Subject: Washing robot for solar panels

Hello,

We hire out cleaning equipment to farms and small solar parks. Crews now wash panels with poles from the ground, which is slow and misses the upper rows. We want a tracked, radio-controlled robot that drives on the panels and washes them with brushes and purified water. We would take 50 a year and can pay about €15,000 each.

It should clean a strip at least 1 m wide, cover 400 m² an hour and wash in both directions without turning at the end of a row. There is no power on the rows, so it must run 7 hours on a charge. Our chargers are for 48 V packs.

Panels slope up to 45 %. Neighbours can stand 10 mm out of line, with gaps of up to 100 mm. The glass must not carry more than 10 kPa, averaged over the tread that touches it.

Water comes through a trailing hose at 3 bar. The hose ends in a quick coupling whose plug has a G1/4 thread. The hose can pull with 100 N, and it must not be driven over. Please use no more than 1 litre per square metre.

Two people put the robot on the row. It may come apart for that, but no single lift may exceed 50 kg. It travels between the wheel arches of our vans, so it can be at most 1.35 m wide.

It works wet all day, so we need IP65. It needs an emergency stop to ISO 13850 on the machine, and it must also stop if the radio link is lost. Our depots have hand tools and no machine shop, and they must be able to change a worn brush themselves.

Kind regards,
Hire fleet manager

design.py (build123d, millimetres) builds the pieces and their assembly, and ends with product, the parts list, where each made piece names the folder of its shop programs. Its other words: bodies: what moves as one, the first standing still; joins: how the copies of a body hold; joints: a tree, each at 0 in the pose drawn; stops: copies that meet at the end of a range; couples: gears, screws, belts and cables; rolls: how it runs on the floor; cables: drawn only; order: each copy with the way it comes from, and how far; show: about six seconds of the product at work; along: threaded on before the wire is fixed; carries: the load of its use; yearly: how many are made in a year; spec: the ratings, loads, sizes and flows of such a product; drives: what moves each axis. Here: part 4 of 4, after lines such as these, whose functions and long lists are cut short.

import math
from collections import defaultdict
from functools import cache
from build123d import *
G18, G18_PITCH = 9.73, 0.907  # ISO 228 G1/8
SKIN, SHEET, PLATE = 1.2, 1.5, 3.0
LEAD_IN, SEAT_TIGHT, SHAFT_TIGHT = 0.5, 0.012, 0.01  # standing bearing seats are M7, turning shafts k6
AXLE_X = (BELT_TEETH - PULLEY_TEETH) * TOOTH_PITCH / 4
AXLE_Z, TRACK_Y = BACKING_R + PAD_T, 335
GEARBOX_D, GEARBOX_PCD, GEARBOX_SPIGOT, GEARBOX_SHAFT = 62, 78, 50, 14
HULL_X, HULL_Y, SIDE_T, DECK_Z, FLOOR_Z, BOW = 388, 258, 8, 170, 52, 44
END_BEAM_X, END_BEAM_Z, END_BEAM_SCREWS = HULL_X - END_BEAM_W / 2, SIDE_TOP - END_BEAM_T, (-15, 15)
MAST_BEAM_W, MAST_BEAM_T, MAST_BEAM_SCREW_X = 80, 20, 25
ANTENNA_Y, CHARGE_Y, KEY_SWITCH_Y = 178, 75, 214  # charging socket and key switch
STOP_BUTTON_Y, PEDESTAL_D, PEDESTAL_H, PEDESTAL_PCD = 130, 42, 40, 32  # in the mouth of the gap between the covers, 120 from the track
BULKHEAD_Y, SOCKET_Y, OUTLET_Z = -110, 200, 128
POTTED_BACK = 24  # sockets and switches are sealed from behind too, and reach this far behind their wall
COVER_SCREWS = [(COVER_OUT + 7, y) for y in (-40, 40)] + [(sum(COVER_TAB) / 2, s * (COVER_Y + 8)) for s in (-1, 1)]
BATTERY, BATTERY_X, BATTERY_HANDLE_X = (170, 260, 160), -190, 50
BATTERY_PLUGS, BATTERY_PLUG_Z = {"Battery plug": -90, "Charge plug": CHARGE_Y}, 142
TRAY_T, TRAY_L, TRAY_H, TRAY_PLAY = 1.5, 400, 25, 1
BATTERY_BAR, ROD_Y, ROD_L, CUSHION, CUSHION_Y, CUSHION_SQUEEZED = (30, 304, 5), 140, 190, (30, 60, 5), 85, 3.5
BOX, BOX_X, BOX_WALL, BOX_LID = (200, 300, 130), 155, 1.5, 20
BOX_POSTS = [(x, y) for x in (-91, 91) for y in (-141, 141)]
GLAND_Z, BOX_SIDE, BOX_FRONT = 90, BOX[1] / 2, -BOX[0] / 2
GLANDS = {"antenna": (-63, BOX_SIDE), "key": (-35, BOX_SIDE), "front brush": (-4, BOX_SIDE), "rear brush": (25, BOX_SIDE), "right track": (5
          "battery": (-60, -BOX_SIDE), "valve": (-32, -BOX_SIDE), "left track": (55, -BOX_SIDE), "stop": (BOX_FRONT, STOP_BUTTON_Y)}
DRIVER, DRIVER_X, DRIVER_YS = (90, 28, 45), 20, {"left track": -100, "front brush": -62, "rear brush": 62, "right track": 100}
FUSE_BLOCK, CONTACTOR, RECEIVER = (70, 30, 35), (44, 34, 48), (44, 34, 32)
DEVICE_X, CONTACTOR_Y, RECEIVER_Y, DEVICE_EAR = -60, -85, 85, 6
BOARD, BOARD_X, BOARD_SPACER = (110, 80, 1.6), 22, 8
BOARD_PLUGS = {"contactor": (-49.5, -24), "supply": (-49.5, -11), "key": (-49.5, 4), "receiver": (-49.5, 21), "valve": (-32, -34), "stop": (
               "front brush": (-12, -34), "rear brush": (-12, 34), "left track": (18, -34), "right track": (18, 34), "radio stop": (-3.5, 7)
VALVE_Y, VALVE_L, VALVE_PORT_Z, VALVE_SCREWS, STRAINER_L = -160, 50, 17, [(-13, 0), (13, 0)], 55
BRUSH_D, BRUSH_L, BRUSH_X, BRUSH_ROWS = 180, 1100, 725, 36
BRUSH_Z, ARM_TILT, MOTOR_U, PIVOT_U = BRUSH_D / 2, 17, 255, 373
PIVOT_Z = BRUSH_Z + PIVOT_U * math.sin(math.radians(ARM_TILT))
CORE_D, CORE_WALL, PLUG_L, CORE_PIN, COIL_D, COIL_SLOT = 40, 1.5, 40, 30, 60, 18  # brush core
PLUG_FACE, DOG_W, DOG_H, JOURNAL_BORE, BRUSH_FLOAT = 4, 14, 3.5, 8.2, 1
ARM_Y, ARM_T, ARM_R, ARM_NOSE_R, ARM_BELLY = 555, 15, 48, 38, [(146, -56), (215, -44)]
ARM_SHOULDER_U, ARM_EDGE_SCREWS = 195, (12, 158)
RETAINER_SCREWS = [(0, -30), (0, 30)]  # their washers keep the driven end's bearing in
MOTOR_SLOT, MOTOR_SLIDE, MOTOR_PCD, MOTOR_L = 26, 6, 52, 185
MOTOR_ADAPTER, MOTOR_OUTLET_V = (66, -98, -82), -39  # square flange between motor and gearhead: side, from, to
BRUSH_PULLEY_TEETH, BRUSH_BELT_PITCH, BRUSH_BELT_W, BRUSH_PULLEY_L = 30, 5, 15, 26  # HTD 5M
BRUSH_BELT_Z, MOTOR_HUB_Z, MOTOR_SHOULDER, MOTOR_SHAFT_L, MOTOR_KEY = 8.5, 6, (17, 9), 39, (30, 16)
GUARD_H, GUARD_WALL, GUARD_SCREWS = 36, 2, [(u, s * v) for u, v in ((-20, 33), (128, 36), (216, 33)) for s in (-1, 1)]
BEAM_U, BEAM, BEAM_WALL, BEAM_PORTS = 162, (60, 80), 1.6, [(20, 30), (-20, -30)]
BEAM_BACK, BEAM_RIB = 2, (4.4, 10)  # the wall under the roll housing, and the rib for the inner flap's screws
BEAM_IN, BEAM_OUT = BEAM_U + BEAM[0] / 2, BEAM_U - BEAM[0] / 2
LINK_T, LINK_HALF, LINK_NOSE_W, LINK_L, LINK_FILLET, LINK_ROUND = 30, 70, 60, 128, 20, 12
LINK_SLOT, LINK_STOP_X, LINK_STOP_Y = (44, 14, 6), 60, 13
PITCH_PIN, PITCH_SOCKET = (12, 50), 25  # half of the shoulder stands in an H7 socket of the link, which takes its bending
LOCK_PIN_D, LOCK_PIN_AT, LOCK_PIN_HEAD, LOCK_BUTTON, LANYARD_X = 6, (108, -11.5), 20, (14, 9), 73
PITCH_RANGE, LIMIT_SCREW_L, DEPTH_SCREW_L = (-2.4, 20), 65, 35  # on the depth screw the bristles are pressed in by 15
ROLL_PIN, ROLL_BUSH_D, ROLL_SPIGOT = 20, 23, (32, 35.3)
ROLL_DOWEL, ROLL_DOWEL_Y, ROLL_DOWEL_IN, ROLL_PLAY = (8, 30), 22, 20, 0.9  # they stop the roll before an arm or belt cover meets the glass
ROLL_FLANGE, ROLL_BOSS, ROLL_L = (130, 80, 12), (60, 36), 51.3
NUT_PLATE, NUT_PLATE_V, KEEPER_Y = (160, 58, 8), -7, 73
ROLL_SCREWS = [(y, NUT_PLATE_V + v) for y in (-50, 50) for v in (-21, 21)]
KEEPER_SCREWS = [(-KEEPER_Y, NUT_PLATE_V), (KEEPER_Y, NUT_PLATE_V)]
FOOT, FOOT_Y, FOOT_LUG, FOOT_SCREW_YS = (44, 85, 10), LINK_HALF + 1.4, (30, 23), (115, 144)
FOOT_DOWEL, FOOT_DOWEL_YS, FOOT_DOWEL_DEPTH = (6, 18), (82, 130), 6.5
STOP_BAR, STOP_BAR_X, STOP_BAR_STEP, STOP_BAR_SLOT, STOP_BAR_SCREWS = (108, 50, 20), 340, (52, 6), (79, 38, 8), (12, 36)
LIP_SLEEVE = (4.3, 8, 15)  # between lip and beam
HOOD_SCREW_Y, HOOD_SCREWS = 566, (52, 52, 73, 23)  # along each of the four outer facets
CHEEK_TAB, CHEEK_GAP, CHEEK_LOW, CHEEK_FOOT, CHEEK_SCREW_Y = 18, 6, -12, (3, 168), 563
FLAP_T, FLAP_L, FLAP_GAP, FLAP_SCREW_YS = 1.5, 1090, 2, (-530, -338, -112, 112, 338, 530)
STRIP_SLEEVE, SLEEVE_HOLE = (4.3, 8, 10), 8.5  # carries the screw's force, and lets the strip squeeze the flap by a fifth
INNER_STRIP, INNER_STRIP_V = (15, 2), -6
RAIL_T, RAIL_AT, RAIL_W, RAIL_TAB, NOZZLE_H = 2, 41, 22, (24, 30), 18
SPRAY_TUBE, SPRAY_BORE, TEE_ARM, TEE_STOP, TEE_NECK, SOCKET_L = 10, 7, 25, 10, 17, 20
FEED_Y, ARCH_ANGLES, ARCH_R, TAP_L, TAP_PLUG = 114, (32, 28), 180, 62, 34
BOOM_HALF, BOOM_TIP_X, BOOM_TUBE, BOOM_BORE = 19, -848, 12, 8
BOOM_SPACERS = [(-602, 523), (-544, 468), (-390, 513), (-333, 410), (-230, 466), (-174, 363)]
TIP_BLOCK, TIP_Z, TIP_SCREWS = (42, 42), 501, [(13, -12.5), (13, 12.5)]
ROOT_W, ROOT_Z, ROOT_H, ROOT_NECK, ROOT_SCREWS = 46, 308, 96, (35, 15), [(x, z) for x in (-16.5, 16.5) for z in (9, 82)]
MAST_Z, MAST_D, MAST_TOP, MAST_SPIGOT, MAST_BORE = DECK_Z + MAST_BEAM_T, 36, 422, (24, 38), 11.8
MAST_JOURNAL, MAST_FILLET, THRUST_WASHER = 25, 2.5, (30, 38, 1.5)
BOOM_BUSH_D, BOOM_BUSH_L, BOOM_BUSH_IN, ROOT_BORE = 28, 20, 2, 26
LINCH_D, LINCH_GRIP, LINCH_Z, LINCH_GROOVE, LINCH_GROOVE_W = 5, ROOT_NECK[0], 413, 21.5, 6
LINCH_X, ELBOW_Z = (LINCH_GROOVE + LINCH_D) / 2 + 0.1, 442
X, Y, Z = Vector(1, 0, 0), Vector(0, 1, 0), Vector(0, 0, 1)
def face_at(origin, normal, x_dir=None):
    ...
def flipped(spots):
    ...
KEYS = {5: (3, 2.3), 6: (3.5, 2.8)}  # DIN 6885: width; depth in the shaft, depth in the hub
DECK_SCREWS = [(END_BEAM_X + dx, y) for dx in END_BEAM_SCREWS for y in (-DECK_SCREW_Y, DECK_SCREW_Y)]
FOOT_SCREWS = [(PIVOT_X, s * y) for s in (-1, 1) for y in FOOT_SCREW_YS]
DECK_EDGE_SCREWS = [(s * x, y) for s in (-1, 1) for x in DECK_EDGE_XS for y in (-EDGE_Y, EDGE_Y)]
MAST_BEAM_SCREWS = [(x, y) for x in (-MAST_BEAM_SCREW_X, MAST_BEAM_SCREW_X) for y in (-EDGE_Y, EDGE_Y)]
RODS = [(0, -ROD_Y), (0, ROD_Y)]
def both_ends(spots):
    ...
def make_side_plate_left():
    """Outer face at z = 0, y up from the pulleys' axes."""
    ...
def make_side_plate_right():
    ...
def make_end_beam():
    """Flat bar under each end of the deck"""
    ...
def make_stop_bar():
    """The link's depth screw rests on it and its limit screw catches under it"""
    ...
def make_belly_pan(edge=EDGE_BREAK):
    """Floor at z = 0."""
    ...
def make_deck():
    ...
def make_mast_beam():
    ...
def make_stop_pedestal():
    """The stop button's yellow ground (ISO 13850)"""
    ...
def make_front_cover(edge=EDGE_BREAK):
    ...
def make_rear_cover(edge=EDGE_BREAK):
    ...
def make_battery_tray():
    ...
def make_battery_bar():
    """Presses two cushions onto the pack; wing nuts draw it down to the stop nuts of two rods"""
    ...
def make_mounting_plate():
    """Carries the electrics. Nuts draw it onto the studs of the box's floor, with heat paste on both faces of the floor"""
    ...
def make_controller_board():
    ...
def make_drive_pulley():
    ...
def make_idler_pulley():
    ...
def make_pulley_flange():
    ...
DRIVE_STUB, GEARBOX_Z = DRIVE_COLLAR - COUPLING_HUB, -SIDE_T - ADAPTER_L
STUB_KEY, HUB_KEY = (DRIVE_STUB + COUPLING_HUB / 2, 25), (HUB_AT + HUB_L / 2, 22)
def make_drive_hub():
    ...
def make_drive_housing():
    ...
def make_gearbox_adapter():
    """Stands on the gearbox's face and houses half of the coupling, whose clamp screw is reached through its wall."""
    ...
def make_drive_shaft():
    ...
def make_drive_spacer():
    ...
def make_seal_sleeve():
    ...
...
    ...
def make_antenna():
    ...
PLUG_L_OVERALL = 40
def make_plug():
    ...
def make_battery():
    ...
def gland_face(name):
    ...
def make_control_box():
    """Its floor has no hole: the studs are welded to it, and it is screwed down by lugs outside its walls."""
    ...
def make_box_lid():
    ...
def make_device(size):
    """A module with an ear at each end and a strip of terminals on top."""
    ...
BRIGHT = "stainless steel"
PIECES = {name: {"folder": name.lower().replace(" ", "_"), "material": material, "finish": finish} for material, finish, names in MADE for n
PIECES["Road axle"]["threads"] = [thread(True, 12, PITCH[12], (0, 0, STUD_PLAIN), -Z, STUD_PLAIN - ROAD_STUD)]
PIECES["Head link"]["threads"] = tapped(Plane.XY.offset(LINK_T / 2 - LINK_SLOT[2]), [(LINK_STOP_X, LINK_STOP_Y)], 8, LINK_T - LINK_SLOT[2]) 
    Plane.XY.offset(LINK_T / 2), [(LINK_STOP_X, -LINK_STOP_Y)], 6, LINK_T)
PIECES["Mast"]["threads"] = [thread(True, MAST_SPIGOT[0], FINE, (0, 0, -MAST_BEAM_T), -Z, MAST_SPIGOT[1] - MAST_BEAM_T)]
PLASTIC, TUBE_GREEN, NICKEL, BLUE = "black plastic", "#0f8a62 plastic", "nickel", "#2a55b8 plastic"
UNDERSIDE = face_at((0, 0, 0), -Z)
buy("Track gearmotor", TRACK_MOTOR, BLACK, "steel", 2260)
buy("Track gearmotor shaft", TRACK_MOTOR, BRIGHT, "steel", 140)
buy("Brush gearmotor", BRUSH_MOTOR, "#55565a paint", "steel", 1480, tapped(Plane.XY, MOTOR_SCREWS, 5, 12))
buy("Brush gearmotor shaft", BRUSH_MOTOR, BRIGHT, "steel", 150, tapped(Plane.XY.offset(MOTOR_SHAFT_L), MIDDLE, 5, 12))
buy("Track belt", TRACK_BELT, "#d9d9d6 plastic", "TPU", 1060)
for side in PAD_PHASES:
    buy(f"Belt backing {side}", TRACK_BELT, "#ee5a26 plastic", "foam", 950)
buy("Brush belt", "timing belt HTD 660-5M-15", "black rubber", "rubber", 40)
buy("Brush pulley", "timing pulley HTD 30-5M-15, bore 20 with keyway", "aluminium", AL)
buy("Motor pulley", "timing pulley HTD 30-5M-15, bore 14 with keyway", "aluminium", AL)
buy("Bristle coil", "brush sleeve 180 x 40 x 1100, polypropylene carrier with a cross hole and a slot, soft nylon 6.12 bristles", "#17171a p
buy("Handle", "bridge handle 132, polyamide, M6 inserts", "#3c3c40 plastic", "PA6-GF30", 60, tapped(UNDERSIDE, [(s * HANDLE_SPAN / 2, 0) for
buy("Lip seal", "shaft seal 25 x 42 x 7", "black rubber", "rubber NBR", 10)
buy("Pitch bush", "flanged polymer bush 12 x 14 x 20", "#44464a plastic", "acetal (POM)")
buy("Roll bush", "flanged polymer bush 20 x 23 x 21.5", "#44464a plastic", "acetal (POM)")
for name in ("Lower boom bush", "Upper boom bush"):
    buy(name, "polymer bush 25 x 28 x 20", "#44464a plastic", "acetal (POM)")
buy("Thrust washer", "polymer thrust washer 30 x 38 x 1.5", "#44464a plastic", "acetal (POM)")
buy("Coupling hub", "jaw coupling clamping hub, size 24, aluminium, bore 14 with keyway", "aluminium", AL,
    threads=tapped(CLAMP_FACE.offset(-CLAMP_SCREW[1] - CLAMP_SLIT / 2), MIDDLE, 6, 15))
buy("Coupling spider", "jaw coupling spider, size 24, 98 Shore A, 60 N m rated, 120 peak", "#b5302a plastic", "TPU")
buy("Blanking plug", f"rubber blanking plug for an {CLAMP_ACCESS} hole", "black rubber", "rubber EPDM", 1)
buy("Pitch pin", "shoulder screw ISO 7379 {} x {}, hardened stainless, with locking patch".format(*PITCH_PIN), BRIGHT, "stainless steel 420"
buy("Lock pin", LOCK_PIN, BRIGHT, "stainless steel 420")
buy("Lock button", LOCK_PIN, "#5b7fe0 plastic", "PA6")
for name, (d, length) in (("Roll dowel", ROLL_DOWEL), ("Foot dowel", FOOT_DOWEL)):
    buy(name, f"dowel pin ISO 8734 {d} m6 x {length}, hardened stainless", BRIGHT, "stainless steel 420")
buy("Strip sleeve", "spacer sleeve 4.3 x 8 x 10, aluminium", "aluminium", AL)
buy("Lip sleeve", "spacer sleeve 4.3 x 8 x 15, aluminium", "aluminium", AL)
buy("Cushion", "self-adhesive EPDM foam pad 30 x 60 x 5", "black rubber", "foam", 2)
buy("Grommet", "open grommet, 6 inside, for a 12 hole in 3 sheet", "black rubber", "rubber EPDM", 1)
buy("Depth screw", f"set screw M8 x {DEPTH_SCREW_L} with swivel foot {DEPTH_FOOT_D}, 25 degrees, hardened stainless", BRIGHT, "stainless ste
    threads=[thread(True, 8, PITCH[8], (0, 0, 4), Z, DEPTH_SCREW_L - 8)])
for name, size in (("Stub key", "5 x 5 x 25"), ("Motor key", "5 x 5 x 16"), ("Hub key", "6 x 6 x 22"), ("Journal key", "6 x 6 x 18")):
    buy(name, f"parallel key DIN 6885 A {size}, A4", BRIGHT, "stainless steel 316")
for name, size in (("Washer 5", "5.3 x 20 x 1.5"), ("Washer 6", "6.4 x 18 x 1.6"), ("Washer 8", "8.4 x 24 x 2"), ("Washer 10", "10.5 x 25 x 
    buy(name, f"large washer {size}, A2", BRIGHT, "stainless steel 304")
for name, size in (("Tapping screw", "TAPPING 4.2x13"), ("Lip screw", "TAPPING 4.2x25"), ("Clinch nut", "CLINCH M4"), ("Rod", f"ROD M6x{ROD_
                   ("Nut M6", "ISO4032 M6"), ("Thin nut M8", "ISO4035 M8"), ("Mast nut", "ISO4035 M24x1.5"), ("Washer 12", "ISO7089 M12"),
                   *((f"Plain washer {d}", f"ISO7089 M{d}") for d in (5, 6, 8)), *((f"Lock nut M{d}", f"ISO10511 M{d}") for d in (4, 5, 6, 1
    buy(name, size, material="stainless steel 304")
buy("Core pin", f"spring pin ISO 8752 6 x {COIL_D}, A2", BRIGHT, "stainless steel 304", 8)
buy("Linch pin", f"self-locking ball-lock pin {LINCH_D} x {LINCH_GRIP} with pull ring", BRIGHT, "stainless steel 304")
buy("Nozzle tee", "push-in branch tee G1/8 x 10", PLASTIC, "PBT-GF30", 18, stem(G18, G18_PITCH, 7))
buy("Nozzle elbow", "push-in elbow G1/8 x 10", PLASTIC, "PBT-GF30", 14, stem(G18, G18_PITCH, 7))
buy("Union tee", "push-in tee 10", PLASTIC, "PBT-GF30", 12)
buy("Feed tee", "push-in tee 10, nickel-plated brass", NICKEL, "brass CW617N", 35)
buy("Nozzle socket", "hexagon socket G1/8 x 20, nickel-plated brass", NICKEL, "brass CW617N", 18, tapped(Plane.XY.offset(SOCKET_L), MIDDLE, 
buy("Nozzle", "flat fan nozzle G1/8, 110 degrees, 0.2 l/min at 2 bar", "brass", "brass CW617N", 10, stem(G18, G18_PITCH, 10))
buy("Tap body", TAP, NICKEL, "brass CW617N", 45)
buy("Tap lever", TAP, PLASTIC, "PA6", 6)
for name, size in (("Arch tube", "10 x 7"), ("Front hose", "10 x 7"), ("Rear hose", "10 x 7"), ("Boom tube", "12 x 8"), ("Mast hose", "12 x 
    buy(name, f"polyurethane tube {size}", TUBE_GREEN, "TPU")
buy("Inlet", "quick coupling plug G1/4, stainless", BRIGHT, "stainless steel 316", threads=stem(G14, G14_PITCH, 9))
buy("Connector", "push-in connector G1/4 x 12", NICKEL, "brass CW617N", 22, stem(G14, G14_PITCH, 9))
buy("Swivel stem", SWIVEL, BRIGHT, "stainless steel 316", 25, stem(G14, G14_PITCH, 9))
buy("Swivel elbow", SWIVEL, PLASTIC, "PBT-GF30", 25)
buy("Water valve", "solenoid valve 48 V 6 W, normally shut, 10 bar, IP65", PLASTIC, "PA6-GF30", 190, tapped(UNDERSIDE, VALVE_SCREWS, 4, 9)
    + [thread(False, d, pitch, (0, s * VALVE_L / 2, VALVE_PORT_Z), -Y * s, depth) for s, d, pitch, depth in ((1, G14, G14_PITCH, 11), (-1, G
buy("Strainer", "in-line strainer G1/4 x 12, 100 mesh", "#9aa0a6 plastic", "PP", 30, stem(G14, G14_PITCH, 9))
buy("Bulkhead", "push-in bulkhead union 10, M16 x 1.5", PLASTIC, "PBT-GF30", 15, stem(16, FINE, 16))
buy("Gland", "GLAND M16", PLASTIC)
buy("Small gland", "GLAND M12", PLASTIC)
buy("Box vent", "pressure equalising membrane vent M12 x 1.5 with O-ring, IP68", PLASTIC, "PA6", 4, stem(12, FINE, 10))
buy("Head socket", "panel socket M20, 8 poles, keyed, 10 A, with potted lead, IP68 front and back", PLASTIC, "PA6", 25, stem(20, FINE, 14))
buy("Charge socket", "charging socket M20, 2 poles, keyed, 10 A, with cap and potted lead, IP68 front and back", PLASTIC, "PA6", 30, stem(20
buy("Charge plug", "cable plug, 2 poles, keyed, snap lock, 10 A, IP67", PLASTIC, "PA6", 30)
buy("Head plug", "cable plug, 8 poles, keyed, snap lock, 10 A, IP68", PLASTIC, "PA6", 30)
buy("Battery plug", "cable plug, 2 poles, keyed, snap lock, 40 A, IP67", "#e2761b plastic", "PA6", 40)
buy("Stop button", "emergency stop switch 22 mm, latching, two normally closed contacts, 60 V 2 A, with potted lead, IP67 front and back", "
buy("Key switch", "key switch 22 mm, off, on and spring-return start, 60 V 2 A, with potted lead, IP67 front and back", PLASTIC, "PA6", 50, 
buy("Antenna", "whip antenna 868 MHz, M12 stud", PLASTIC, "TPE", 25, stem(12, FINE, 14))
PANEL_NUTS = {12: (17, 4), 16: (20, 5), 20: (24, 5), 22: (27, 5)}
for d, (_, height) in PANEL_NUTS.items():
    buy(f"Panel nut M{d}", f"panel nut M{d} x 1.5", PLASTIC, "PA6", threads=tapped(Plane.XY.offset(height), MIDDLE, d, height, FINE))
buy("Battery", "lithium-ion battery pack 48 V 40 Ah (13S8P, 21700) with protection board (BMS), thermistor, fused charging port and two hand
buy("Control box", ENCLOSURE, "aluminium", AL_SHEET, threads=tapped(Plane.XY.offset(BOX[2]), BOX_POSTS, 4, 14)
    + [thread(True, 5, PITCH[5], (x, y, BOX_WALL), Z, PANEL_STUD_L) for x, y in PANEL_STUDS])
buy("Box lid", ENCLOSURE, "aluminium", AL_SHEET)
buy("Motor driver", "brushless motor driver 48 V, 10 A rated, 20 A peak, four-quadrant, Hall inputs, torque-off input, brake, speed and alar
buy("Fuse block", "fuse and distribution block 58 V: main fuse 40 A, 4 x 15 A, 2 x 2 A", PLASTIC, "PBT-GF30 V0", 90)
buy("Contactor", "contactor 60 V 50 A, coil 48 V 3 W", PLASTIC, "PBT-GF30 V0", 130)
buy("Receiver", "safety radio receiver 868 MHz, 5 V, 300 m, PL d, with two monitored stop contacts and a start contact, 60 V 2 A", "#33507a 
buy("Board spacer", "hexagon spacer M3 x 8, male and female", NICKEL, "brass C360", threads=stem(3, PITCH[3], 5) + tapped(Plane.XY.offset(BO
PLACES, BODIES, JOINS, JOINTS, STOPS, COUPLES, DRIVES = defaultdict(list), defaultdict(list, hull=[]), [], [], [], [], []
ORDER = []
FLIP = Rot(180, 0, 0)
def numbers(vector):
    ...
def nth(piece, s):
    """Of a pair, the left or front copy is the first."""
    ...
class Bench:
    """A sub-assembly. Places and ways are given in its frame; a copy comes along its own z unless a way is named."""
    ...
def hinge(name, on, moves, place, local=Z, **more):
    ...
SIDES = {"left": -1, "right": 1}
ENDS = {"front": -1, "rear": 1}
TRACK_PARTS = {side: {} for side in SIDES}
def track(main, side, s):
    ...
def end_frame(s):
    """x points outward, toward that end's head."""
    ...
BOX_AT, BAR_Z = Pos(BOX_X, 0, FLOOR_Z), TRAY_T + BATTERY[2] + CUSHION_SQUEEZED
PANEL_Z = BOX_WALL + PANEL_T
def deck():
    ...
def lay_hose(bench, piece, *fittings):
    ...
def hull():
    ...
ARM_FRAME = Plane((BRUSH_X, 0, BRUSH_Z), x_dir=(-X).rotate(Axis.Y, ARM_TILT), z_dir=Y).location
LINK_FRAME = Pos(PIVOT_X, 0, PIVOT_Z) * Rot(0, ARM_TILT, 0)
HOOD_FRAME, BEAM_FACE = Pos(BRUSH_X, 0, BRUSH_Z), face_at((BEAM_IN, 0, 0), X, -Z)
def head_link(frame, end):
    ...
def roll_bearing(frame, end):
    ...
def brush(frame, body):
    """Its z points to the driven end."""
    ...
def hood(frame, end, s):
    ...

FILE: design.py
def head(end, s):
    """The gearmotors of both heads are on the robot's right side, which is the head's side s."""
    frame, body, roller_body, motor_body = end_frame(s), f"{end} head", f"{end} brush", f"{end} motor"
    bench = Bench(frame * ARM_FRAME, body)
    bench.put("Head beam", Pos(BEAM_U, 0, 0))
    bench.put("Nut plate", BEAM_FACE.offset(-BEAM_BACK), Z, ARM_Y + NUT_PLATE[0])
    bench.screws("Button", 4, 10, BEAM_FACE, KEEPER_SCREWS)
    bench.fit(f"{end} roll bearing", roll_bearing(frame, end), X, 80)
    bench.washed_screws("Cap", 6, 25, BEAM_FACE.offset(ROLL_FLANGE[2]), ROLL_SCREWS)
    row = face_at((BEAM_OUT, INNER_STRIP_V, 0), -X, -Y)
    bench.put("Inner flap", row)
    bench.put("Inner strip", row.offset(FLAP_T))
    bench.on_face("Tapping screw", row.offset(FLAP_T + INNER_STRIP[1]), [(0, y) for y in FLAP_SCREW_YS], travel=25)
    driven = Location() if s > 0 else FLIP
    motor_at = Pos(MOTOR_U, 0, 0) * end_frame(s)  # its terminal box points down
    motor_screws = Plane.XY.offset(ARM_T), [(MOTOR_U + u, v) for u, v in MOTOR_SCREWS]
    core_end = Pos(0, 0, BRUSH_L / 2 - ARM_Y)
    for side in (s, -s):
        outward = (Location() if side > 0 else FLIP) * Pos(0, 0, ARM_Y)
        arm = Bench(bench.frame, body)
        arm.put("Arm A" if side > 0 else "Arm B", Pos(0, 0, side * ARM_Y))
        arm = arm.within(outward)
        ring = arm.bearing("6005", ARM_T - 12 + BRUSH_FLOAT * (side != s), Z, roller_body, body)
        if side == s:
            arm.on_face("Washer 5", Plane.XY.offset(ARM_T), RETAINER_SCREWS)
            arm.screws("Button", 5, 10, Plane.XY.offset(ARM_T + 1.5), RETAINER_SCREWS)
            journal = arm.put("Drive journal", core_end, -Z, body=roller_body)
            JOINS.append([ring, journal, "press"])
            motor = arm.unit([("Brush gearmotor", body), ("Brush gearmotor shaft", motor_body)], motor_at, -Z, 60)
            arm.washed_screws("Hexagon", 5, 25, *motor_screws)  # a spanner reaches them behind the pulley
        else:
            JOINS.append([ring, arm.put("Idle journal", core_end, -Z, body=roller_body), "press"])
            arm.put("Counterweight", Pos(MOTOR_U, 0, 0), -Z)
            arm.screws("Button", 5, 25, *motor_screws)
        bench.fit(f"{end} {'drive' if side == s else 'idle'} arm", arm, Z * side, 250)
        bench.within(outward).screws("Countersunk", 8, 30, Plane.XY.offset(ARM_T), [(BEAM_U + u, side * v) for u, v in BEAM_PORTS])
    case = bench.within(driven * Pos(0, 0, ARM_Y + ARM_T))
    JOINS.append([case.put("Journal key", Pos(10 - KEYS[6][0], 0, JOURNAL_KEY[0] - JOURNAL_SEAT[1]), X, body=roller_body), journal, "press"])
    shaft = case.within(motor_at * Pos(0, 0, -ARM_T), motor_body)
    shaft.put("Motor spacer", Pos(0, 0, MOTOR_SHOULDER[1]))
    JOINS.append([shaft.put("Motor key", Pos(GEARBOX_SHAFT / 2 - KEYS[5][0], 0, MOTOR_KEY[0]), X, 10), motor[1], "press"])
    pair = Bench(case.frame, body)
    wheels = [pair.put("Brush pulley", body=roller_body), pair.put("Motor pulley", motor_at, body=motor_body)]
    belt = pair.put("Brush belt", Pos(0, 0, BRUSH_BELT_Z), in_place="wound")
    case.fit(f"{end} belt drive", pair, Z, 60)
    case.within(motor_at).end_screw(5, 12, BRUSH_PULLEY_L, 1.5, motor_body)
    hinge(roller_body, body, roller_body, case.frame)
    hinge(motor_body, body, motor_body, case.frame * Pos(MOTOR_U, 0, 0))
    COUPLES.append({"follows": motor_body, "drive": roller_body, "between": wheels[::-1], "belt": belt})
    DRIVES.append({"joint": roller_body, "by": motor, "rated": 5.8, "peak": 11, "speed": 1500, "brake": False})
    top = Bench(frame * HOOD_FRAME, body, bench.steps)
    for piece, side in (("Cheek A", 1), ("Cheek B", -1)):
        top.put(piece, face_at((0, side * (ARM_Y - SHEET), 0), -Y), Z, 150)
        bench.screws("Button", 5, 10, face_at((0, ARM_R + SHEET, side * CHEEK_SCREW_Y), Y), [(u, 0) for u in ARM_EDGE_SCREWS], travel=150)
    top.fit(f"{end} hood", hood(frame, end, s), Z, 250)
    for plane, along in zip(OUTER_FACETS, HOOD_SCREWS):
        spots = [(along, -HOOD_SCREW_Y), (along, HOOD_SCREW_Y)]
        top.screws("Button", 5, 12, plane.offset(RAIL_T * (plane is FRONT_FACET)), spots)
        top.nuts("Lock nut M5", plane, spots, SKIN + SHEET)
    top.on_face("Lip sleeve", LIP_FACET.offset(-SKIN - LIP_SLEEVE[2]), LIP_SCREWS, way=LIP_FACET.x_dir, travel=90)
    top.on_face("Lip screw", LIP_FACET, LIP_SCREWS, travel=35)
    bench.fit(f"{end} brush", brush(bench.frame * driven, roller_body), -Y, 250)
    bench.within(driven * FLIP * Pos(0, 0, ARM_Y + ARM_T)).end_screw(8, 35, BRUSH_FLOAT, 3, roller_body, "Brush washer")
    case.end_screw(8, 60, BRUSH_PULLEY_L, 3, roller_body, "Brush washer")
    case.put("Belt cover")
    case.screws("Cap", 4, 16, Plane.XY.offset(GUARD_SEAT), GUARD_SCREWS, travel=50)
    return bench


def hang_head(main, end, s):
    """The head comes off by hand: pull its plug and its hose, press the lock pin out, and draw it from the link. All settings stay on the hull."""
    bench = main.within(end_frame(s))
    main.fit(f"{end} link", head_link(bench.frame, end), Z, 100)
    bench.screws("Button", 6, 25, Plane.XY.offset(DECK_Z + FOOT[2]), FOOT_SCREWS)
    link = bench.within(LINK_FRAME, f"{end} link")
    spot = [(LINK_STOP_X, LINK_STOP_Y)]
    link.on_face("Nut M6", UNDERSIDE.offset(LINK_T / 2), spot, way=-Y, travel=150)
    washer, = link.on_face("Washer 6", UNDERSIDE.offset(LIMIT_WASHER), spot, travel=20)
    link.screws("Cap", 6, LIMIT_SCREW_L, UNDERSIDE.offset(LIMIT_WASHER + 1.6), spot, travel=LIMIT_SCREW_L)
    STOPS.append({"joint": f"{end} pitch", "at": PITCH_RANGE[1], "between": [washer, nth("Stop bar", ENDS[end])]})
    link.fit(f"{end} head", head(end, s), X, 150)
    pin, _ = link.unit([("Lock pin", link.body), ("Lock button", link.body)], Pos(*LOCK_PIN_AT, LINK_T / 2), Z, 45)
    JOINS.append([pin, nth("Head link", s), "snap"])
    plug = main.put("Head plug", face_at((s * (HULL_X + SHEET + 6), SOCKET_Y, OUTLET_Z), X * s), travel=14)
    JOINS.append([plug, nth("Head socket", s), "press"])


RAISED = math.radians(PITCH_RANGE[1] - ARM_TILT)
LIMIT_WASHER = (PIVOT_Z - END_BEAM_Z + STOP_BAR[2] + (LINK_STOP_X + 9) * math.sin(RAISED)) / math.cos(RAISED)


def boom():
    bench = Bench(Pos(0, 0, ROOT_Z), "boom")
    root = bench.put("Root block")
    JOINS.append([bench.put("Lower boom bush", Pos(0, 0, BOOM_BUSH_IN) * FLIP), root, "press"])
    JOINS.append([bench.put("Upper boom bush", Pos(0, 0, ROOT_H)), root, "press"])
    near, far = (face_at((0, s * (BOOM_HALF + PLATE), -ROOT_Z), Y * s) for s in (-1, 1))
    bench.put("Boom plate", face_at((0, -BOOM_HALF, 0), -Y))
    tip = Bench(Pos(BOOM_TIP_X, 0, TIP_Z), "boom")
    tip.put("Tip block")
    tip.put("Inlet", face_at((0, 0, 0), -X))
    connector = tip.put("Connector", face_at((TIP_BLOCK[0], 0, 0), X))
    bench.fit("boom tip", tip, Y, 60)
    bench.on_face("Boom spacer", near.offset(-PLATE - 2 * BOOM_HALF), BOOM_SPACERS, way=Y)
    bench.screws("Button", 5, 12, near, BOOM_SCREWS)
    bench.put("Boom plate", face_at((0, BOOM_HALF + PLATE, 0), -Y), Y)
    bench.screws("Button", 5, 12, far, flipped(BOOM_SCREWS))
    return bench, root, connector


def robot():
    main = hull()
    main.fit("deck", deck(), Z, 200)
    lay_hose(main, "Mast hose", "Connector-1", "Strainer-1")
    top = Plane.XY.offset(DECK_Z)
    main.screws("Button", 6, 12, top, both_ends(DECK_SCREWS))
    main.screws("Button", 4, 12, top, DECK_EDGE_SCREWS)
    main.screws("Cap", 4, 35, top.offset(MAST_BEAM_T), MAST_BEAM_SCREWS)
    for end, s in ENDS.items():
        hang_head(main, end, s)
    for side, s in SIDES.items():
        track(main, side, s)
    box = main.within(BOX_AT * Pos(0, 0, BOX[2]))  # shut once all cables are laid
    box.put("Box lid")
    box.screws("Button", 4, 30, Plane.XY.offset(BOX_LID), BOX_POSTS)
    pack = main.within(Pos(BATTERY_X, 0, FLOOR_Z))
    battery = pack.put("Battery", Pos(0, 0, TRAY_T), travel=200)
    clamp = Bench(pack.frame * Pos(0, 0, BAR_Z), "hull")
    bar = clamp.put("Battery bar")
    JOINS.extend([cushion, bar, "glue"] for cushion in clamp.on_face("Cushion", Plane.XY, [(0, -CUSHION_Y), (0, CUSHION_Y)], way=-Z))
    pack.fit("battery bar", clamp, Z, 60)
    pack.on_face("Wing nut", Plane.XY.offset(BAR_Z + BATTERY_BAR[2]), RODS, travel=30)
    for piece, y in BATTERY_PLUGS.items():
        JOINS.append([main.put(piece, face_at((BATTERY_X + BATTERY[0] / 2 + 2, y, BATTERY_PLUG_Z), X), path=[[11, 0, 0], [0, 0, 150]]), battery, "press"])
    for end, s in ENDS.items():
        lid = main.within(end_frame(s) * Pos(0, 0, DECK_Z))
        lid.put(f"{end.title()} cover", travel=150)
        lid.screws("Button", 4, 8, Plane.XY.offset(SKIN), COVER_SCREWS)
    arm, root, connector = boom()
    main.put("Thrust washer", Pos(0, 0, MAST_Z + MAST_SHOULDER), travel=130)
    main.fit("boom", arm, Z, 150)
    JOINS.append([main.put("Linch pin", face_at((LINCH_X, -LINCH_GRIP / 2, LINCH_Z), -Y), body="boom"), root, "snap"])
    _, elbow = main.unit([("Swivel stem", "hull"), ("Swivel elbow", "boom")], Pos(0, 0, MAST_TOP), Z, 40)
    lay_hose(main.within(Pos(0, 0, ROOT_Z), "boom"), "Boom tube", elbow, connector)
    hinge("boom", "hull", "boom", Pos(0, 0, ROOT_Z))


robot()


# Cables

def cable(d, corners, finish="black rubber", last="hull", first="hull"):
    """Straights and bends from corner to corner, between the two bodies named."""
    corners = [Vector(p) for p in corners]
    ways = [(b - a).normalized() for a, b in zip(corners, corners[1:])]
    points = [(corners[0], ways[0])]
    for (start, middle, end), before, after in zip(rounded_way(corners, 3.4 * d), ways, ways[1:]):
        points += [(start, before), (middle, (before + after).normalized()), (end, after)]
    through = [[first, numbers(p), numbers(way)] for p, way in points]
    through[-1][0] = last
    return {"d": d, "finish": finish, "through": through + [[last, numbers(corners[-1]), numbers(ways[-1])]]}


def in_box(x, y, z):
    return Vector(BOX_X + x, y, FLOOR_Z + z)


def terminal(size, x, y):
    return in_box(x, y, PANEL_Z + size[2])


def board_plug(name):
    return in_box(BOARD_X + BOARD_PLUGS[name][0], BOARD_PLUGS[name][1], PANEL_Z + BOARD_SPACER + BOARD[2])


def above(point, z=GLAND_Z):
    return Vector(point.X, point.Y, FLOOR_Z + z)


def jumper(d, start, end, z, *via, finish="grey rubber"):
    """From one terminal up to a height in the box, across and down to another."""
    return cable(d, [start, above(start, z), *[in_box(x, y, z) for x, y in via], above(end, z), end], finish)


def past_gland(name, distance):
    """On the gland's axis, this far outside the box's wall."""
    return in_box(*gland_face(name).offset(distance).origin)


def from_driver(name, distance):
    start = terminal(DRIVER, GLANDS[name][0], DRIVER_YS[name])
    return [start, above(start), past_gland(name, distance)]


def track_cable(side, s):
    outlet = Vector(AXLE_X + TRACK_OUTLET[0], s * (HULL_Y + GEARBOX_Z + TRACK_OUTLET[2]), AXLE_Z)
    return cable(8, [*from_driver(f"{side} track", 55), (outlet.X, s * (BOX[1] / 2 + 55), outlet.Z), outlet])


def head_loops(end, s):
    motor = (end_frame(s) * ARM_FRAME * Pos(MOTOR_U, MOTOR_OUTLET_V, s * (ARM_Y - MOTOR_L - 12))).position
    tee = (end_frame(s) * HOOD_FRAME * Pos(INNER_TEE - Y * (s * FEED_Y) - Z * TEE_STOP)).position
    plug, union = Vector(s * (BULKHEAD_X + 6 + PLUG_L_OVERALL), SOCKET_Y, OUTLET_Z), Vector(s * (BULKHEAD_X + 3), BULKHEAD_Y, OUTLET_Z)
    return [cable(8, [plug, plug + X * (s * 34), (s * 490, 235, 70), motor - Y * 45, motor], last=f"{end} head"),
            cable(SPRAY_TUBE, [union, union + X * (s * 32), (s * 475, tee.Y, 80), (tee.X - s * 8, tee.Y, 115), tee - Z * 40, tee], TUBE_GREEN, f"{end} head")]


def lanyard(end, s):
    (x, y), flank, neck = LOCK_PIN_AT, -LINK_NOSE_W / 2, (LINK_T + LOCK_PIN_HEAD) / 2
    corners = [(LANYARD_X, flank - 2, 0), (LANYARD_X, flank - 20, 0), (x, flank - 20, neck), (x, y - 4, neck)]
    return cable(1.5, [(end_frame(s) * LINK_FRAME * Pos(*p)).position for p in corners], BRIGHT, f"{end} link", f"{end} link")


FUSE_IN, SOCKET_BACK = terminal(FUSE_BLOCK, DEVICE_X, -14), BULKHEAD_X - POTTED_BACK
PACK_PLUG, CHARGE_PLUG = (Vector(BATTERY_X + BATTERY[0] / 2 + 2 + PLUG_L_OVERALL, y, BATTERY_PLUG_Z) for y in BATTERY_PLUGS.values())
AERIAL = terminal(RECEIVER, GLANDS["antenna"][0], RECEIVER_Y + 14)
CABLES = [
    cable(9, [PACK_PLUG, PACK_PLUG + X * 73, (10, -215, PACK_PLUG.Z), past_gland("battery", 65), above(FUSE_IN), FUSE_IN], "#e2761b rubber"),
    cable(6, [CHARGE_PLUG, (0, CHARGE_Y, BATTERY_PLUG_Z), (0, CHARGE_Y, MAST_Z - POTTED_BACK)]),
    jumper(5, terminal(FUSE_BLOCK, DEVICE_X, -28), terminal(CONTACTOR, DEVICE_X, CONTACTOR_Y + 14), 81, finish="red rubber"),
    jumper(5, terminal(CONTACTOR, DEVICE_X, CONTACTOR_Y - 14), terminal(FUSE_BLOCK, DEVICE_X - 3, 0), 81, (-84, -70), (-84, -25), finish="red rubber"),
    *[jumper(6, terminal(FUSE_BLOCK, DEVICE_X + dx, y), terminal(DRIVER, DRIVER_X - 38, DRIVER_YS[name]), z, *via, finish="black rubber")
      for name, dx, y, z, via in (("left track", -3, 9, 120, [(-50, -60)]), ("front brush", 3, 5, 102, []), ("rear brush", 3, 20, 81, []), ("right track", 0, 28, 81, []))],
    jumper(4, terminal(FUSE_BLOCK, DEVICE_X + 4, -5), board_plug("supply"), 62),
    *[jumper(4, board_plug(name), terminal(DRIVER, BOARD_X + BOARD_PLUGS[name][0], y), 76) for name, y in DRIVER_YS.items()],
    jumper(4, board_plug("contactor"), terminal(CONTACTOR, DEVICE_X + 4, CONTACTOR_Y), 78),
    jumper(4, board_plug("receiver"), terminal(RECEIVER, DEVICE_X, RECEIVER_Y - 12), 66),
    jumper(5, board_plug("radio stop"), terminal(RECEIVER, DEVICE_X, RECEIVER_Y), 66, (-4, 40)),
    cable(5, [AERIAL, above(AERIAL), past_gland("antenna", 42), (0, ANTENNA_Y, FLOOR_Z + GLAND_Z), (0, ANTENNA_Y, MAST_Z - 14)]),
    cable(5, [board_plug("key"), above(board_plug("key"), 98), in_box(GLANDS["key"][0], 70, 98), past_gland("key", -35), past_gland("key", 56),
              (70, KEY_SWITCH_Y, 120), (0, KEY_SWITCH_Y, 120), (0, KEY_SWITCH_Y, MAST_Z - POTTED_BACK)], "grey rubber"),
    cable(5, [board_plug("stop"), above(board_plug("stop"), 112), in_box(-76, 55, 112), in_box(-76, 90, GLAND_Z), past_gland("stop", -24),
              (0, STOP_BUTTON_Y, FLOOR_Z + GLAND_Z), (0, STOP_BUTTON_Y, MAST_Z + PEDESTAL_H - POTTED_BACK)], "grey rubber"),
    cable(5, [board_plug("valve"), above(board_plug("valve")), in_box(GLANDS["valve"][0], -50, GLAND_Z), past_gland("valve", 46),
              (105, -196, 110), (42, -196, 110), (42, VALVE_Y, 110), (15, VALVE_Y, 110)], "grey rubber"),
    *[track_cable(side, s) for side, s in SIDES.items()],
    cable(8, [*from_driver("front brush", 75), (-295, 225, FLOOR_Z + GLAND_Z), (-340, SOCKET_Y, OUTLET_Z), (-SOCKET_BACK, SOCKET_Y, OUTLET_Z)]),
    cable(8, [*from_driver("rear brush", 72), (235, 222, 149), (275, SOCKET_Y, 149), (325, SOCKET_Y, 149), (354, SOCKET_Y, OUTLET_Z), (SOCKET_BACK, SOCKET_Y, OUTLET_Z)]),
    *[loop for end, s in ENDS.items() for loop in head_loops(end, s)],
    *[lanyard(end, s) for end, s in ENDS.items()],
]

HOSE_PULL, WATER_BAR = 100, 3


def spray_flow(end, s):
    """From a head's supply tee through its tap to the middle nozzle ahead of the brush."""
    frame = end_frame(s) * HOOD_FRAME
    inlet, nozzle = INNER_TEE - Y * (s * FEED_Y) - Z * (TEE_ARM - 2), FRONT_FACET.from_local_coords((RAIL_AT + SOCKET_L, 0, NOZZLE_H))
    return {"of": "water", "bar": WATER_BAR, "in": numbers((frame * Pos(inlet)).position), "out": numbers((frame * Pos(nozzle)).position),
            "open": {f"{end} tap": 0}, "shut": {f"{end} tap": 90}, "bore": 5}

if __name__ == "__main__":
    assembly = Compound(children=[
        *[place * make_side_plate_left() for place in PLACES["Side plate left"]],  # Side plate left
        *[place * make_side_plate_right() for place in PLACES["Side plate right"]],  # Side plate right
        *[place * make_belly_pan() for place in PLACES["Belly pan"]],  # Belly pan
        *[place * make_deck() for place in PLACES["Deck"]],  # Deck
        *[place * make_front_cover() for place in PLACES["Front cover"]],  # Front cover
        *[place * make_rear_cover() for place in PLACES["Rear cover"]],  # Rear cover
        *[place * make_end_beam() for place in PLACES["End beam"]],  # End beam
        *[place * make_drive_hub() for place in PLACES["Drive hub"]],  # Drive hub
        *[place * make_drive_housing() for place in PLACES["Drive housing"]],  # Drive housing
        *[place * make_axle_carrier() for place in PLACES["Axle carrier"]],  # Axle carrier
        *[place * make_tension_block() for place in PLACES["Tension block"]],  # Tension block
        *[place * make_brush_core() for place in PLACES["Brush core"]],  # Brush core
        *[place * make_idler_spacer() for place in PLACES["Idler spacer"]],  # Idler spacer
        *[place * make_road_spacer() for place in PLACES["Road spacer"]],  # Road spacer
        *[place * make_drive_spacer() for place in PLACES["Drive spacer"]],  # Drive spacer
        *[place * make_motor_spacer() for place in PLACES["Motor spacer"]],  # Motor spacer
        *[place * make_battery_bar() for place in PLACES["Battery bar"]],  # Battery bar
        *[place * make_nut_plate() for place in PLACES["Nut plate"]],  # Nut plate
        *[place * make_gearbox_adapter() for place in PLACES["Gearbox adapter"]],  # Gearbox adapter
        *[place * make_battery_tray() for place in PLACES["Battery tray"]],  # Battery tray
        *[place * make_mounting_plate() for place in PLACES["Mounting plate"]],  # Mounting plate
        *[place * make_drive_pulley() for place in PLACES["Drive pulley"]],  # Drive pulley
        *[place * make_idler_pulley() for place in PLACES["Idler pulley"]],  # Idler pulley
        *[place * make_road_wheel() for place in PLACES["Road wheel"]],  # Road wheel
        *[place * make_pulley_flange() for place in PLACES["Pulley flange"]],  # Pulley flange
        *[place * make_road_axle() for place in PLACES["Road axle"]],  # Road axle
        *[place * make_idler_axle() for place in PLACES["Idler axle"]],  # Idler axle
        *[place * make_core_plug() for place in PLACES["Core plug"]],  # Core plug
        *[place * make_idle_journal() for place in PLACES["Idle journal"]],  # Idle journal
        *[place * make_drive_journal() for place in PLACES["Drive journal"]],  # Drive journal
        *[place * make_drive_shaft() for place in PLACES["Drive shaft"]],  # Drive shaft
        *[place * make_seal_sleeve() for place in PLACES["Seal sleeve"]],  # Seal sleeve
        *[place * make_counterweight() for place in PLACES["Counterweight"]],  # Counterweight
        *[place * make_stop_bar() for place in PLACES["Stop bar"]],  # Stop bar
        *[place * make_mast_beam() for place in PLACES["Mast beam"]],  # Mast beam
        *[place * make_pivot_foot() for place in PLACES["Pivot foot"]],  # Pivot foot
        *[place * make_head_link() for place in PLACES["Head link"]],  # Head link
        *[place * make_roll_housing() for place in PLACES["Roll housing"]],  # Roll housing
        *[place * make_arm_a() for place in PLACES["Arm A"]],  # Arm A
        *[place * make_arm_b() for place in PLACES["Arm B"]],  # Arm B
        *[place * make_boom_spacer() for place in PLACES["Boom spacer"]],  # Boom spacer
        *[place * make_tip_block() for place in PLACES["Tip block"]],  # Tip block
        *[place * make_root_block() for place in PLACES["Root block"]],  # Root block
        *[place * make_mast() for place in PLACES["Mast"]],  # Mast
        *[place * make_stop_pedestal() for place in PLACES["Stop pedestal"]],  # Stop pedestal
        *[place * make_head_beam() for place in PLACES["Head beam"]],  # Head beam
        *[place * make_front_strip() for place in PLACES["Front strip"]],  # Front strip
        *[place * make_inner_strip() for place in PLACES["Inner strip"]],  # Inner strip
        *[place * make_nozzle_rail() for place in PLACES["Nozzle rail"]],  # Nozzle rail
        *[place * make_boom_plate() for place in PLACES["Boom plate"]],  # Boom plate
        *[place * make_hood() for place in PLACES["Hood"]],  # Hood
        *[place * make_cheek_a() for place in PLACES["Cheek A"]],  # Cheek A
        *[place * make_cheek_b() for place in PLACES["Cheek B"]],  # Cheek B
        *[place * make_nozzle_strip() for place in PLACES["Nozzle strip"]],  # Nozzle strip
        *[place * make_front_flap() for place in PLACES["Front flap"]],  # Front flap
        *[place * make_inner_flap() for place in PLACES["Inner flap"]],  # Inner flap
        *[place * make_pad() for place in PLACES["Pad"]],  # Pad
        *[place * make_belt_cover() for place in PLACES["Belt cover"]],  # Belt cover
        *[place * make_controller_board() for place in PLACES["Controller board"]],  # Controller board
        *[place * make_roll_pin() for place in PLACES["Roll pin"]],  # Roll pin

        *[place * make_track_gearmotor() for place in PLACES["Track gearmotor"]],  # Track gearmotor
        *[place * make_track_gearmotor_shaft() for place in PLACES["Track gearmotor shaft"]],  # Track gearmotor shaft
        *[place * make_brush_gearmotor() for place in PLACES["Brush gearmotor"]],  # Brush gearmotor
        *[place * make_brush_gearmotor_shaft() for place in PLACES["Brush gearmotor shaft"]],  # Brush gearmotor shaft
        *[place * make_track_belt() for place in PLACES["Track belt"]],  # Track belt
        *[place * make_belt_backing("left") for place in PLACES["Belt backing left"]],  # Belt backing left
        *[place * make_belt_backing("right") for place in PLACES["Belt backing right"]],  # Belt backing right
        *[place * make_brush_belt() for place in PLACES["Brush belt"]],  # Brush belt
        *[place * make_brush_pulley(20, 6, 0) for place in PLACES["Brush pulley"]],  # Brush pulley
        *[place * make_brush_pulley(GEARBOX_SHAFT, 5, MOTOR_HUB_Z) for place in PLACES["Motor pulley"]],  # Motor pulley
        *[place * make_bristle_coil() for place in PLACES["Bristle coil"]],  # Bristle coil
        *[place * make_handle() for place in PLACES["Handle"]],  # Handle
        *[place * make_lip_seal() for place in PLACES["Lip seal"]],  # Lip seal
        *[place * make_bush(12, 14, 19, 20, 1) for place in PLACES["Pitch bush"]],  # Pitch bush
        *[place * make_bush(ROLL_PIN, ROLL_BUSH_D, 20, 30, 1.5) for place in PLACES["Roll bush"]],  # Roll bush
        *[place * make_bush(MAST_JOURNAL, BOOM_BUSH_D, BOOM_BUSH_L) for place in PLACES["Lower boom bush"]],  # Lower boom bush
        *[place * make_bush(MAST_JOURNAL, BOOM_BUSH_D, BOOM_BUSH_L) for place in PLACES["Upper boom bush"]],  # Upper boom bush
        *[place * make_ring(*THRUST_WASHER) for place in PLACES["Thrust washer"]],  # Thrust washer
        *[place * make_coupling_hub() for place in PLACES["Coupling hub"]],  # Coupling hub
        *[place * make_coupling_spider() for place in PLACES["Coupling spider"]],  # Coupling spider
        *[place * make_blanking_plug() for place in PLACES["Blanking plug"]],  # Blanking plug
        *[place * make_shoulder_screw(*PITCH_PIN) for place in PLACES["Pitch pin"]],  # Pitch pin
        *[place * make_lock_pin() for place in PLACES["Lock pin"]],  # Lock pin
        *[place * make_lock_button() for place in PLACES["Lock button"]],  # Lock button
        *[place * make_pin(ROLL_DOWEL[0] + SHAFT_TIGHT, ROLL_DOWEL[1]) for place in PLACES["Roll dowel"]],  # Roll dowel
        *[place * make_pin(FOOT_DOWEL[0] + SHAFT_TIGHT, FOOT_DOWEL[1]) for place in PLACES["Foot dowel"]],  # Foot dowel
        *[place * make_ring(*STRIP_SLEEVE) for place in PLACES["Strip sleeve"]],  # Strip sleeve
        *[place * make_ring(*LIP_SLEEVE) for place in PLACES["Lip sleeve"]],  # Lip sleeve
        *[place * make_cushion() for place in PLACES["Cushion"]],  # Cushion
        *[place * make_grommet() for place in PLACES["Grommet"]],  # Grommet
        *[place * make_depth_screw() for place in PLACES["Depth screw"]],  # Depth screw
        *[place * make_key(5, STUB_KEY[1]) for place in PLACES["Stub key"]],  # Stub key
        *[place * make_key(5, MOTOR_KEY[1]) for place in PLACES["Motor key"]],  # Motor key
        *[place * make_key(6, HUB_KEY[1]) for place in PLACES["Hub key"]],  # Hub key
        *[place * make_key(6, JOURNAL_KEY[1]) for place in PLACES["Journal key"]],  # Journal key
        *[place * make_tapping_screw(13) for place in PLACES["Tapping screw"]],  # Tapping screw
        *[place * make_tapping_screw(25) for place in PLACES["Lip screw"]],  # Lip screw
        *[place * make_rod() for place in PLACES["Rod"]],  # Rod
        *[place * make_pin(6, COIL_D) for place in PLACES["Core pin"]],  # Core pin
        *[place * make_linch_pin() for place in PLACES["Linch pin"]],  # Linch pin
        *[place * make_male_fitting(2) for place in PLACES["Nozzle tee"]],  # Nozzle tee
        *[place * make_male_fitting(1) for place in PLACES["Nozzle elbow"]],  # Nozzle elbow
        *[place * make_union_tee() for place in PLACES["Union tee"]],  # Union tee
        *[place * make_union_tee() for place in PLACES["Feed tee"]],  # Feed tee
        *[place * make_nut(G18, 17, SOCKET_L) for place in PLACES["Nozzle socket"]],  # Nozzle socket
        *[place * make_nozzle() for place in PLACES["Nozzle"]],  # Nozzle
        *[place * make_tap_body() for place in PLACES["Tap body"]],  # Tap body
        *[place * make_tap_lever() for place in PLACES["Tap lever"]],  # Tap lever
        *[place * make_arch_tube() for place in PLACES["Arch tube"]],  # Arch tube
        *[place * make_front_hose() for place in PLACES["Front hose"]],  # Front hose
        *[place * make_rear_hose() for place in PLACES["Rear hose"]],  # Rear hose
        *[place * make_boom_tube() for place in PLACES["Boom tube"]],  # Boom tube
        *[place * make_mast_hose() for place in PLACES["Mast hose"]],  # Mast hose
        *[place * make_inlet() for place in PLACES["Inlet"]],  # Inlet
        *[place * make_connector() for place in PLACES["Connector"]],  # Connector
        *[place * make_swivel_stem() for place in PLACES["Swivel stem"]],  # Swivel stem
        *[place * make_swivel_elbow() for place in PLACES["Swivel elbow"]],  # Swivel elbow
        *[place * make_valve() for place in PLACES["Water valve"]],  # Water valve
        *[place * make_strainer() for place in PLACES["Strainer"]],  # Strainer
        *[place * make_bulkhead() for place in PLACES["Bulkhead"]],  # Bulkhead
        *[place * make_gland() for place in PLACES["Gland"]],  # Gland
        *[place * make_small_gland() for place in PLACES["Small gland"]],  # Small gland
        *[place * make_box_vent() for place in PLACES["Box vent"]],  # Box vent
        *[place * make_head_socket() for place in PLACES["Head socket"]],  # Head socket
        *[place * make_plug() for place in PLACES["Head plug"]],  # Head plug
        *[place * make_plug() for place in PLACES["Battery plug"]],  # Battery plug
        *[place * make_plug() for place in PLACES["Charge plug"]],  # Charge plug
        *[place * make_charge_socket() for place in PLACES["Charge socket"]],  # Charge socket
        *[place * make_stop_button() for place in PLACES["Stop button"]],  # Stop button
        *[place * make_key_switch() for place in PLACES["Key switch"]],  # Key switch
        *[place * make_antenna() for place in PLACES["Antenna"]],  # Antenna
        *[place * make_battery() for place in PLACES["Battery"]],  # Battery
        *[place * make_control_box() for place in PLACES["Control box"]],  # Control box
        *[place * make_box_lid() for place in PLACES["Box lid"]],  # Box lid
        *[place * make_device(DRIVER) for place in PLACES["Motor driver"]],  # Motor driver
        *[place * make_device(FUSE_BLOCK) for place in PLACES["Fuse block"]],  # Fuse block
        *[place * make_device(CONTACTOR) for place in PLACES["Contactor"]],  # Contactor
        *[place * make_device(RECEIVER) for place in PLACES["Receiver"]],  # Receiver
        *[place * make_board_spacer() for place in PLACES["Board spacer"]],  # Board spacer
        *[place * make_inner_ring("6004") for place in PLACES["Bearing 6004 inner ring"]],  # Bearing 6004 inner ring
        *[place * make_outer_ring("6004") for place in PLACES["Bearing 6004 outer ring"]],  # Bearing 6004 outer ring
        *[place * make_inner_ring("6003") for place in PLACES["Bearing 6003 inner ring"]],  # Bearing 6003 inner ring
        *[place * make_outer_ring("6003") for place in PLACES["Bearing 6003 outer ring"]],  # Bearing 6003 outer ring
        *[place * make_inner_ring("6005") for place in PLACES["Bearing 6005 inner ring"]],  # Bearing 6005 inner ring
        *[place * make_outer_ring("6005") for place in PLACES["Bearing 6005 outer ring"]],  # Bearing 6005 outer ring
        *[place * make_tube(114) for place in PLACES["Tube 114"]],  # Tube 114
        *[place * make_tube(228) for place in PLACES["Tube 228"]],  # Tube 228
        *[place * make_tube(91) for place in PLACES["Tube 91"]],  # Tube 91
        *[place * make_tube(205) for place in PLACES["Tube 205"]],  # Tube 205
        *[place * make_button_screw(4, 10) for place in PLACES["Button screw M4x10"]],  # Button screw M4x10
        *[place * make_button_screw(4, 12) for place in PLACES["Button screw M4x12"]],  # Button screw M4x12
        *[place * make_button_screw(4, 20) for place in PLACES["Button screw M4x20"]],  # Button screw M4x20
        *[place * make_button_screw(4, 30) for place in PLACES["Button screw M4x30"]],  # Button screw M4x30
        *[place * make_button_screw(4, 6) for place in PLACES["Button screw M4x6"]],  # Button screw M4x6
        *[place * make_button_screw(4, 8) for place in PLACES["Button screw M4x8"]],  # Button screw M4x8
        *[place * make_button_screw(5, 10) for place in PLACES["Button screw M5x10"]],  # Button screw M5x10
        *[place * make_button_screw(5, 12) for place in PLACES["Button screw M5x12"]],  # Button screw M5x12
        *[place * make_button_screw(5, 20) for place in PLACES["Button screw M5x20"]],  # Button screw M5x20
        *[place * make_button_screw(5, 25) for place in PLACES["Button screw M5x25"]],  # Button screw M5x25
        *[place * make_button_screw(6, 12) for place in PLACES["Button screw M6x12"]],  # Button screw M6x12
        *[place * make_button_screw(6, 25) for place in PLACES["Button screw M6x25"]],  # Button screw M6x25
        *[place * make_cap_screw(3, 6) for place in PLACES["Cap screw M3x6"]],  # Cap screw M3x6
        *[place * make_cap_screw(4, 16) for place in PLACES["Cap screw M4x16"]],  # Cap screw M4x16
        *[place * make_cap_screw(4, 35) for place in PLACES["Cap screw M4x35"]],  # Cap screw M4x35
        *[place * make_cap_screw(5, 25) for place in PLACES["Cap screw M5x25"]],  # Cap screw M5x25
        *[place * make_cap_screw(6, 20) for place in PLACES["Cap screw M6x20"]],  # Cap screw M6x20
        *[place * make_cap_screw(6, 25) for place in PLACES["Cap screw M6x25"]],  # Cap screw M6x25
        *[place * make_cap_screw(6, 45) for place in PLACES["Cap screw M6x45"]],  # Cap screw M6x45
        *[place * make_cap_screw(6, 55) for place in PLACES["Cap screw M6x55"]],  # Cap screw M6x55
        *[place * make_cap_screw(6, 65) for place in PLACES["Cap screw M6x65"]],  # Cap screw M6x65
        *[place * make_cap_screw(8, 30) for place in PLACES["Cap screw M8x30"]],  # Cap screw M8x30
        *[place * make_cap_screw(10, 130) for place in PLACES["Cap screw M10x130"]],  # Cap screw M10x130
        *[place * make_clinch_nut() for place in PLACES["Clinch nut"]],  # Clinch nut
        *[place * make_countersunk_screw(3, 10) for place in PLACES["Countersunk screw M3x10"]],  # Countersunk screw M3x10
        *[place * make_countersunk_screw(5, 16) for place in PLACES["Countersunk screw M5x16"]],  # Countersunk screw M5x16
        *[place * make_countersunk_screw(8, 30) for place in PLACES["Countersunk screw M8x30"]],  # Countersunk screw M8x30
        *[place * make_button_screw(5, 12) for place in PLACES["End screw M5x12"]],  # End screw M5x12
        *[place * make_button_screw(8, 16) for place in PLACES["End screw M8x16"]],  # End screw M8x16
        *[place * make_button_screw(8, 35) for place in PLACES["End screw M8x35"]],  # End screw M8x35
        *[place * make_button_screw(8, 60) for place in PLACES["End screw M8x60"]],  # End screw M8x60
        *[place * make_hexagon_screw(5, 25) for place in PLACES["Hexagon screw M5x25"]],  # Hexagon screw M5x25
        *[place * make_nut(12, 18, 10.8, 3.6) for place in PLACES["Lock nut M12"]],  # Lock nut M12
        *[place * make_nut(4, 7, 3.2, 1.8) for place in PLACES["Lock nut M4"]],  # Lock nut M4
        *[place * make_nut(5, 8, 4.7, 1.5) for place in PLACES["Lock nut M5"]],  # Lock nut M5
        *[place * make_nut(6, 10, 5.2, 1.8) for place in PLACES["Lock nut M6"]],  # Lock nut M6
        *[place * make_nut(24, 36, 12) for place in PLACES["Mast nut"]],  # Mast nut
        *[place * make_nut(6, 10, 5.2) for place in PLACES["Nut M6"]],  # Nut M6
        *[place * make_nut(12, *PANEL_NUTS[12]) for place in PLACES["Panel nut M12"]],  # Panel nut M12
        *[place * make_nut(16, *PANEL_NUTS[16]) for place in PLACES["Panel nut M16"]],  # Panel nut M16
        *[place * make_nut(20, *PANEL_NUTS[20]) for place in PLACES["Panel nut M20"]],  # Panel nut M20
        *[place * make_nut(22, *PANEL_NUTS[22]) for place in PLACES["Panel nut M22"]],  # Panel nut M22
        *[place * make_ring(5.3, 10, 1) for place in PLACES["Plain washer 5"]],  # Plain washer 5
        *[place * make_ring(6.4, 12, 1.6) for place in PLACES["Plain washer 6"]],  # Plain washer 6
        *[place * make_ring(8.4, 16, 1.6) for place in PLACES["Plain washer 8"]],  # Plain washer 8
        *[place * make_nut(8, 13, 4) for place in PLACES["Thin nut M8"]],  # Thin nut M8
        *[place * make_ring(8.4, 30, 3) for place in PLACES["Brush washer"]],  # Brush washer
        *[place * make_ring(10.5, 25, 4) for place in PLACES["Washer 10"]],  # Washer 10
        *[place * make_ring(13, 24, 2.5) for place in PLACES["Washer 12"]],  # Washer 12
        *[place * make_ring(5.3, 20, 1.5) for place in PLACES["Washer 5"]],  # Washer 5
        *[place * make_ring(6.4, 18, 1.6) for place in PLACES["Washer 6"]],  # Washer 6
        *[place * make_ring(8.4, 24, 2) for place in PLACES["Washer 8"]],  # Washer 8
        *[place * make_wing_nut() for place in PLACES["Wing nut"]],  # Wing nut
    ])


product = {
    "name": "Tracked solar panel washing robot",
    "yearly": 50,
    "pieces": PIECES,
    "bodies": dict(BODIES),
    "joins": JOINS,
    "joints": JOINTS,
    "stops": STOPS,
    "couples": COUPLES,
    "drives": DRIVES,
    "order": ORDER,
    "rolls": {"along": [1, 0, 0], "wheels": [[f"{side} drive", TRACK_PARTS[side]["drive"]] for side in SIDES]},
    # Rails
    #   48 V pack: lithium-ion, 40 Ah, 40 A; plug and 2 x 4 mm2 cable to the fuse block and its 40 A main fuse.
    #   Charging: 54.6 V, 8 A from the socket on the mast beam, by 2 x 1.5 mm2 and a plug to the pack's own fused port.
    #   48 V drives: from the main fuse through the contactor (50 A) back to the block; a 15 A fuse and a 2 x 1.5 mm2 cable to each of four drivers.
    #   48 V control: 2 A fuse ahead of the contactor, 3 x 0.5 mm2 cable to the controller board, and from there through the key switch.
    #   48 V safe: from the control rail through the stop button, the receiver's stop contact and the board's self-holding relay; it feeds contactor coil, valve and precharge.
    #   Precharge: 27 ohm on the board, by the supply cable's third core and a 2 A fuse to the drives' rail. With the drivers idling that rail
    #   settles 3 V under a full pack. The board reads both through 0.1 % dividers: it closes the contactor if the rail has settled within 8 V
    #   of the pack, and refuses to start if the rail has stayed live, as behind a welded contact.
    #   5 V: the board's step-down converter, 0.5 A, for the microcontroller and the receiver.
    # Loads and inputs
    #   Track motors (5 A, 10 A peak), their Hall sensors and brakes: left and right driver, each by one cable of 3 x 1.5 + 7 x 0.25 mm2.
    #   Brush motors (4.5 A, 9 A peak) and their Hall sensors: front and rear driver, by 3 x 1.5 + 5 x 0.25 mm2, socket and plug on the end wall.
    #   Drivers: a 7-core cable each, with run, enable, speed and direction from the board, and speed pulses and alarm back.
    #   The board holds the tracks to 8 m/min in every direction; downhill the drivers brake the motors.
    #   Contactor coil (3 W) and water valve (6 W): low-side switches on the board, by a 2-core cable each.
    #   Stop button: 4-core cable, JST XA plug. One contact drops the safe rail, and with it the relay, the contactor and the valve; the other takes run
    #   from all four drivers and from the microcontroller's input, and the brakes close. Releasing the button starts nothing.
    #   Radio stop: 5-core cable. The receiver's two stop contacts lie in series with the button's, and need no firmware of the robot's:
    #   they open when the transmitter's stop is struck, 0.3 s after the link is lost, or when the receiver loses power.
    #   Key switch: 4-core cable, JST XH plug. On feeds the board; only its start position, or the receiver's start contact beside it, pulls the relay in again.
    #   Receiver: 5 V, 0.2 A and serial data by a 4-core cable with a JST PH plug from the board; coaxial cable to the antenna.
    # Duty, washing 400 m2 an hour (6 m/min): brushes 2 x 70 W, tracks 2 x 25 W, brakes 2 x 8 W, valve, contactor and controls 20 W.
    #   That is 226 W, and 90 % of the pack's 1.9 kWh lasts 7.6 hours. The currents above are the motors' ratings, for slopes and turns.
    # Heat: the drivers' loss (15 W at that duty, 50 W at their ratings) passes from the mounting plate into the belly pan, which sheds about 4 W/K.
    # Water: the hull drains; each electric part in it is sealed by itself, to IP65 or better, with a gland, plug or potted lead.
    #   The control box has no hole in its floor, and breathes through a membrane vent.
    "cables": CABLES,
    "show": [
        {"move": {"front pitch": ARM_TILT, "rear pitch": ARM_TILT}, "seconds": 0.5},
        {"move": {"front roll": 2.3, "rear roll": -2.3, "boom": 40}, "seconds": 0.5},
        {"move": {"front roll": 0, "rear roll": 0, "front brush": 180, "rear brush": 180}, "seconds": 0.4},
        {"move": {"front pitch": 0, "rear pitch": 0, "front brush": 720, "rear brush": 720}, "seconds": 0.6},
        {"move": {"roll": -600, "front brush": 3600, "rear brush": 3600, "boom": 180}, "seconds": 2, "steady": True},
        {"move": {"roll": 0, "front brush": 6480, "rear brush": 6480, "boom": 0}, "seconds": 2, "steady": True},
    ],
    "carries": [{"on": ["Tip block-1"], "newtons": HOSE_PULL}],
    "spec": {
        "grams": 74000,
        "volts": 48, "ip": 65, "run_hours": 7,
        "mates": [["Tip block-1", "G1/4"]],
        "loads": [{"on": "Tip block-1", "newtons": HOSE_PULL, "way": [-1, 0, 0]}, {"in": "Mast-1", "bar": WATER_BAR}],
        "flows": [{"of": "water", "bar": WATER_BAR, "in": [BOOM_TIP_X - 40, 0, TIP_Z], "out": [-BULKHEAD_X - 2, BULKHEAD_Y, OUTLET_Z], "bore": 5},
                  *[spray_flow(end, s) for end, s in ENDS.items()]],
    },
}
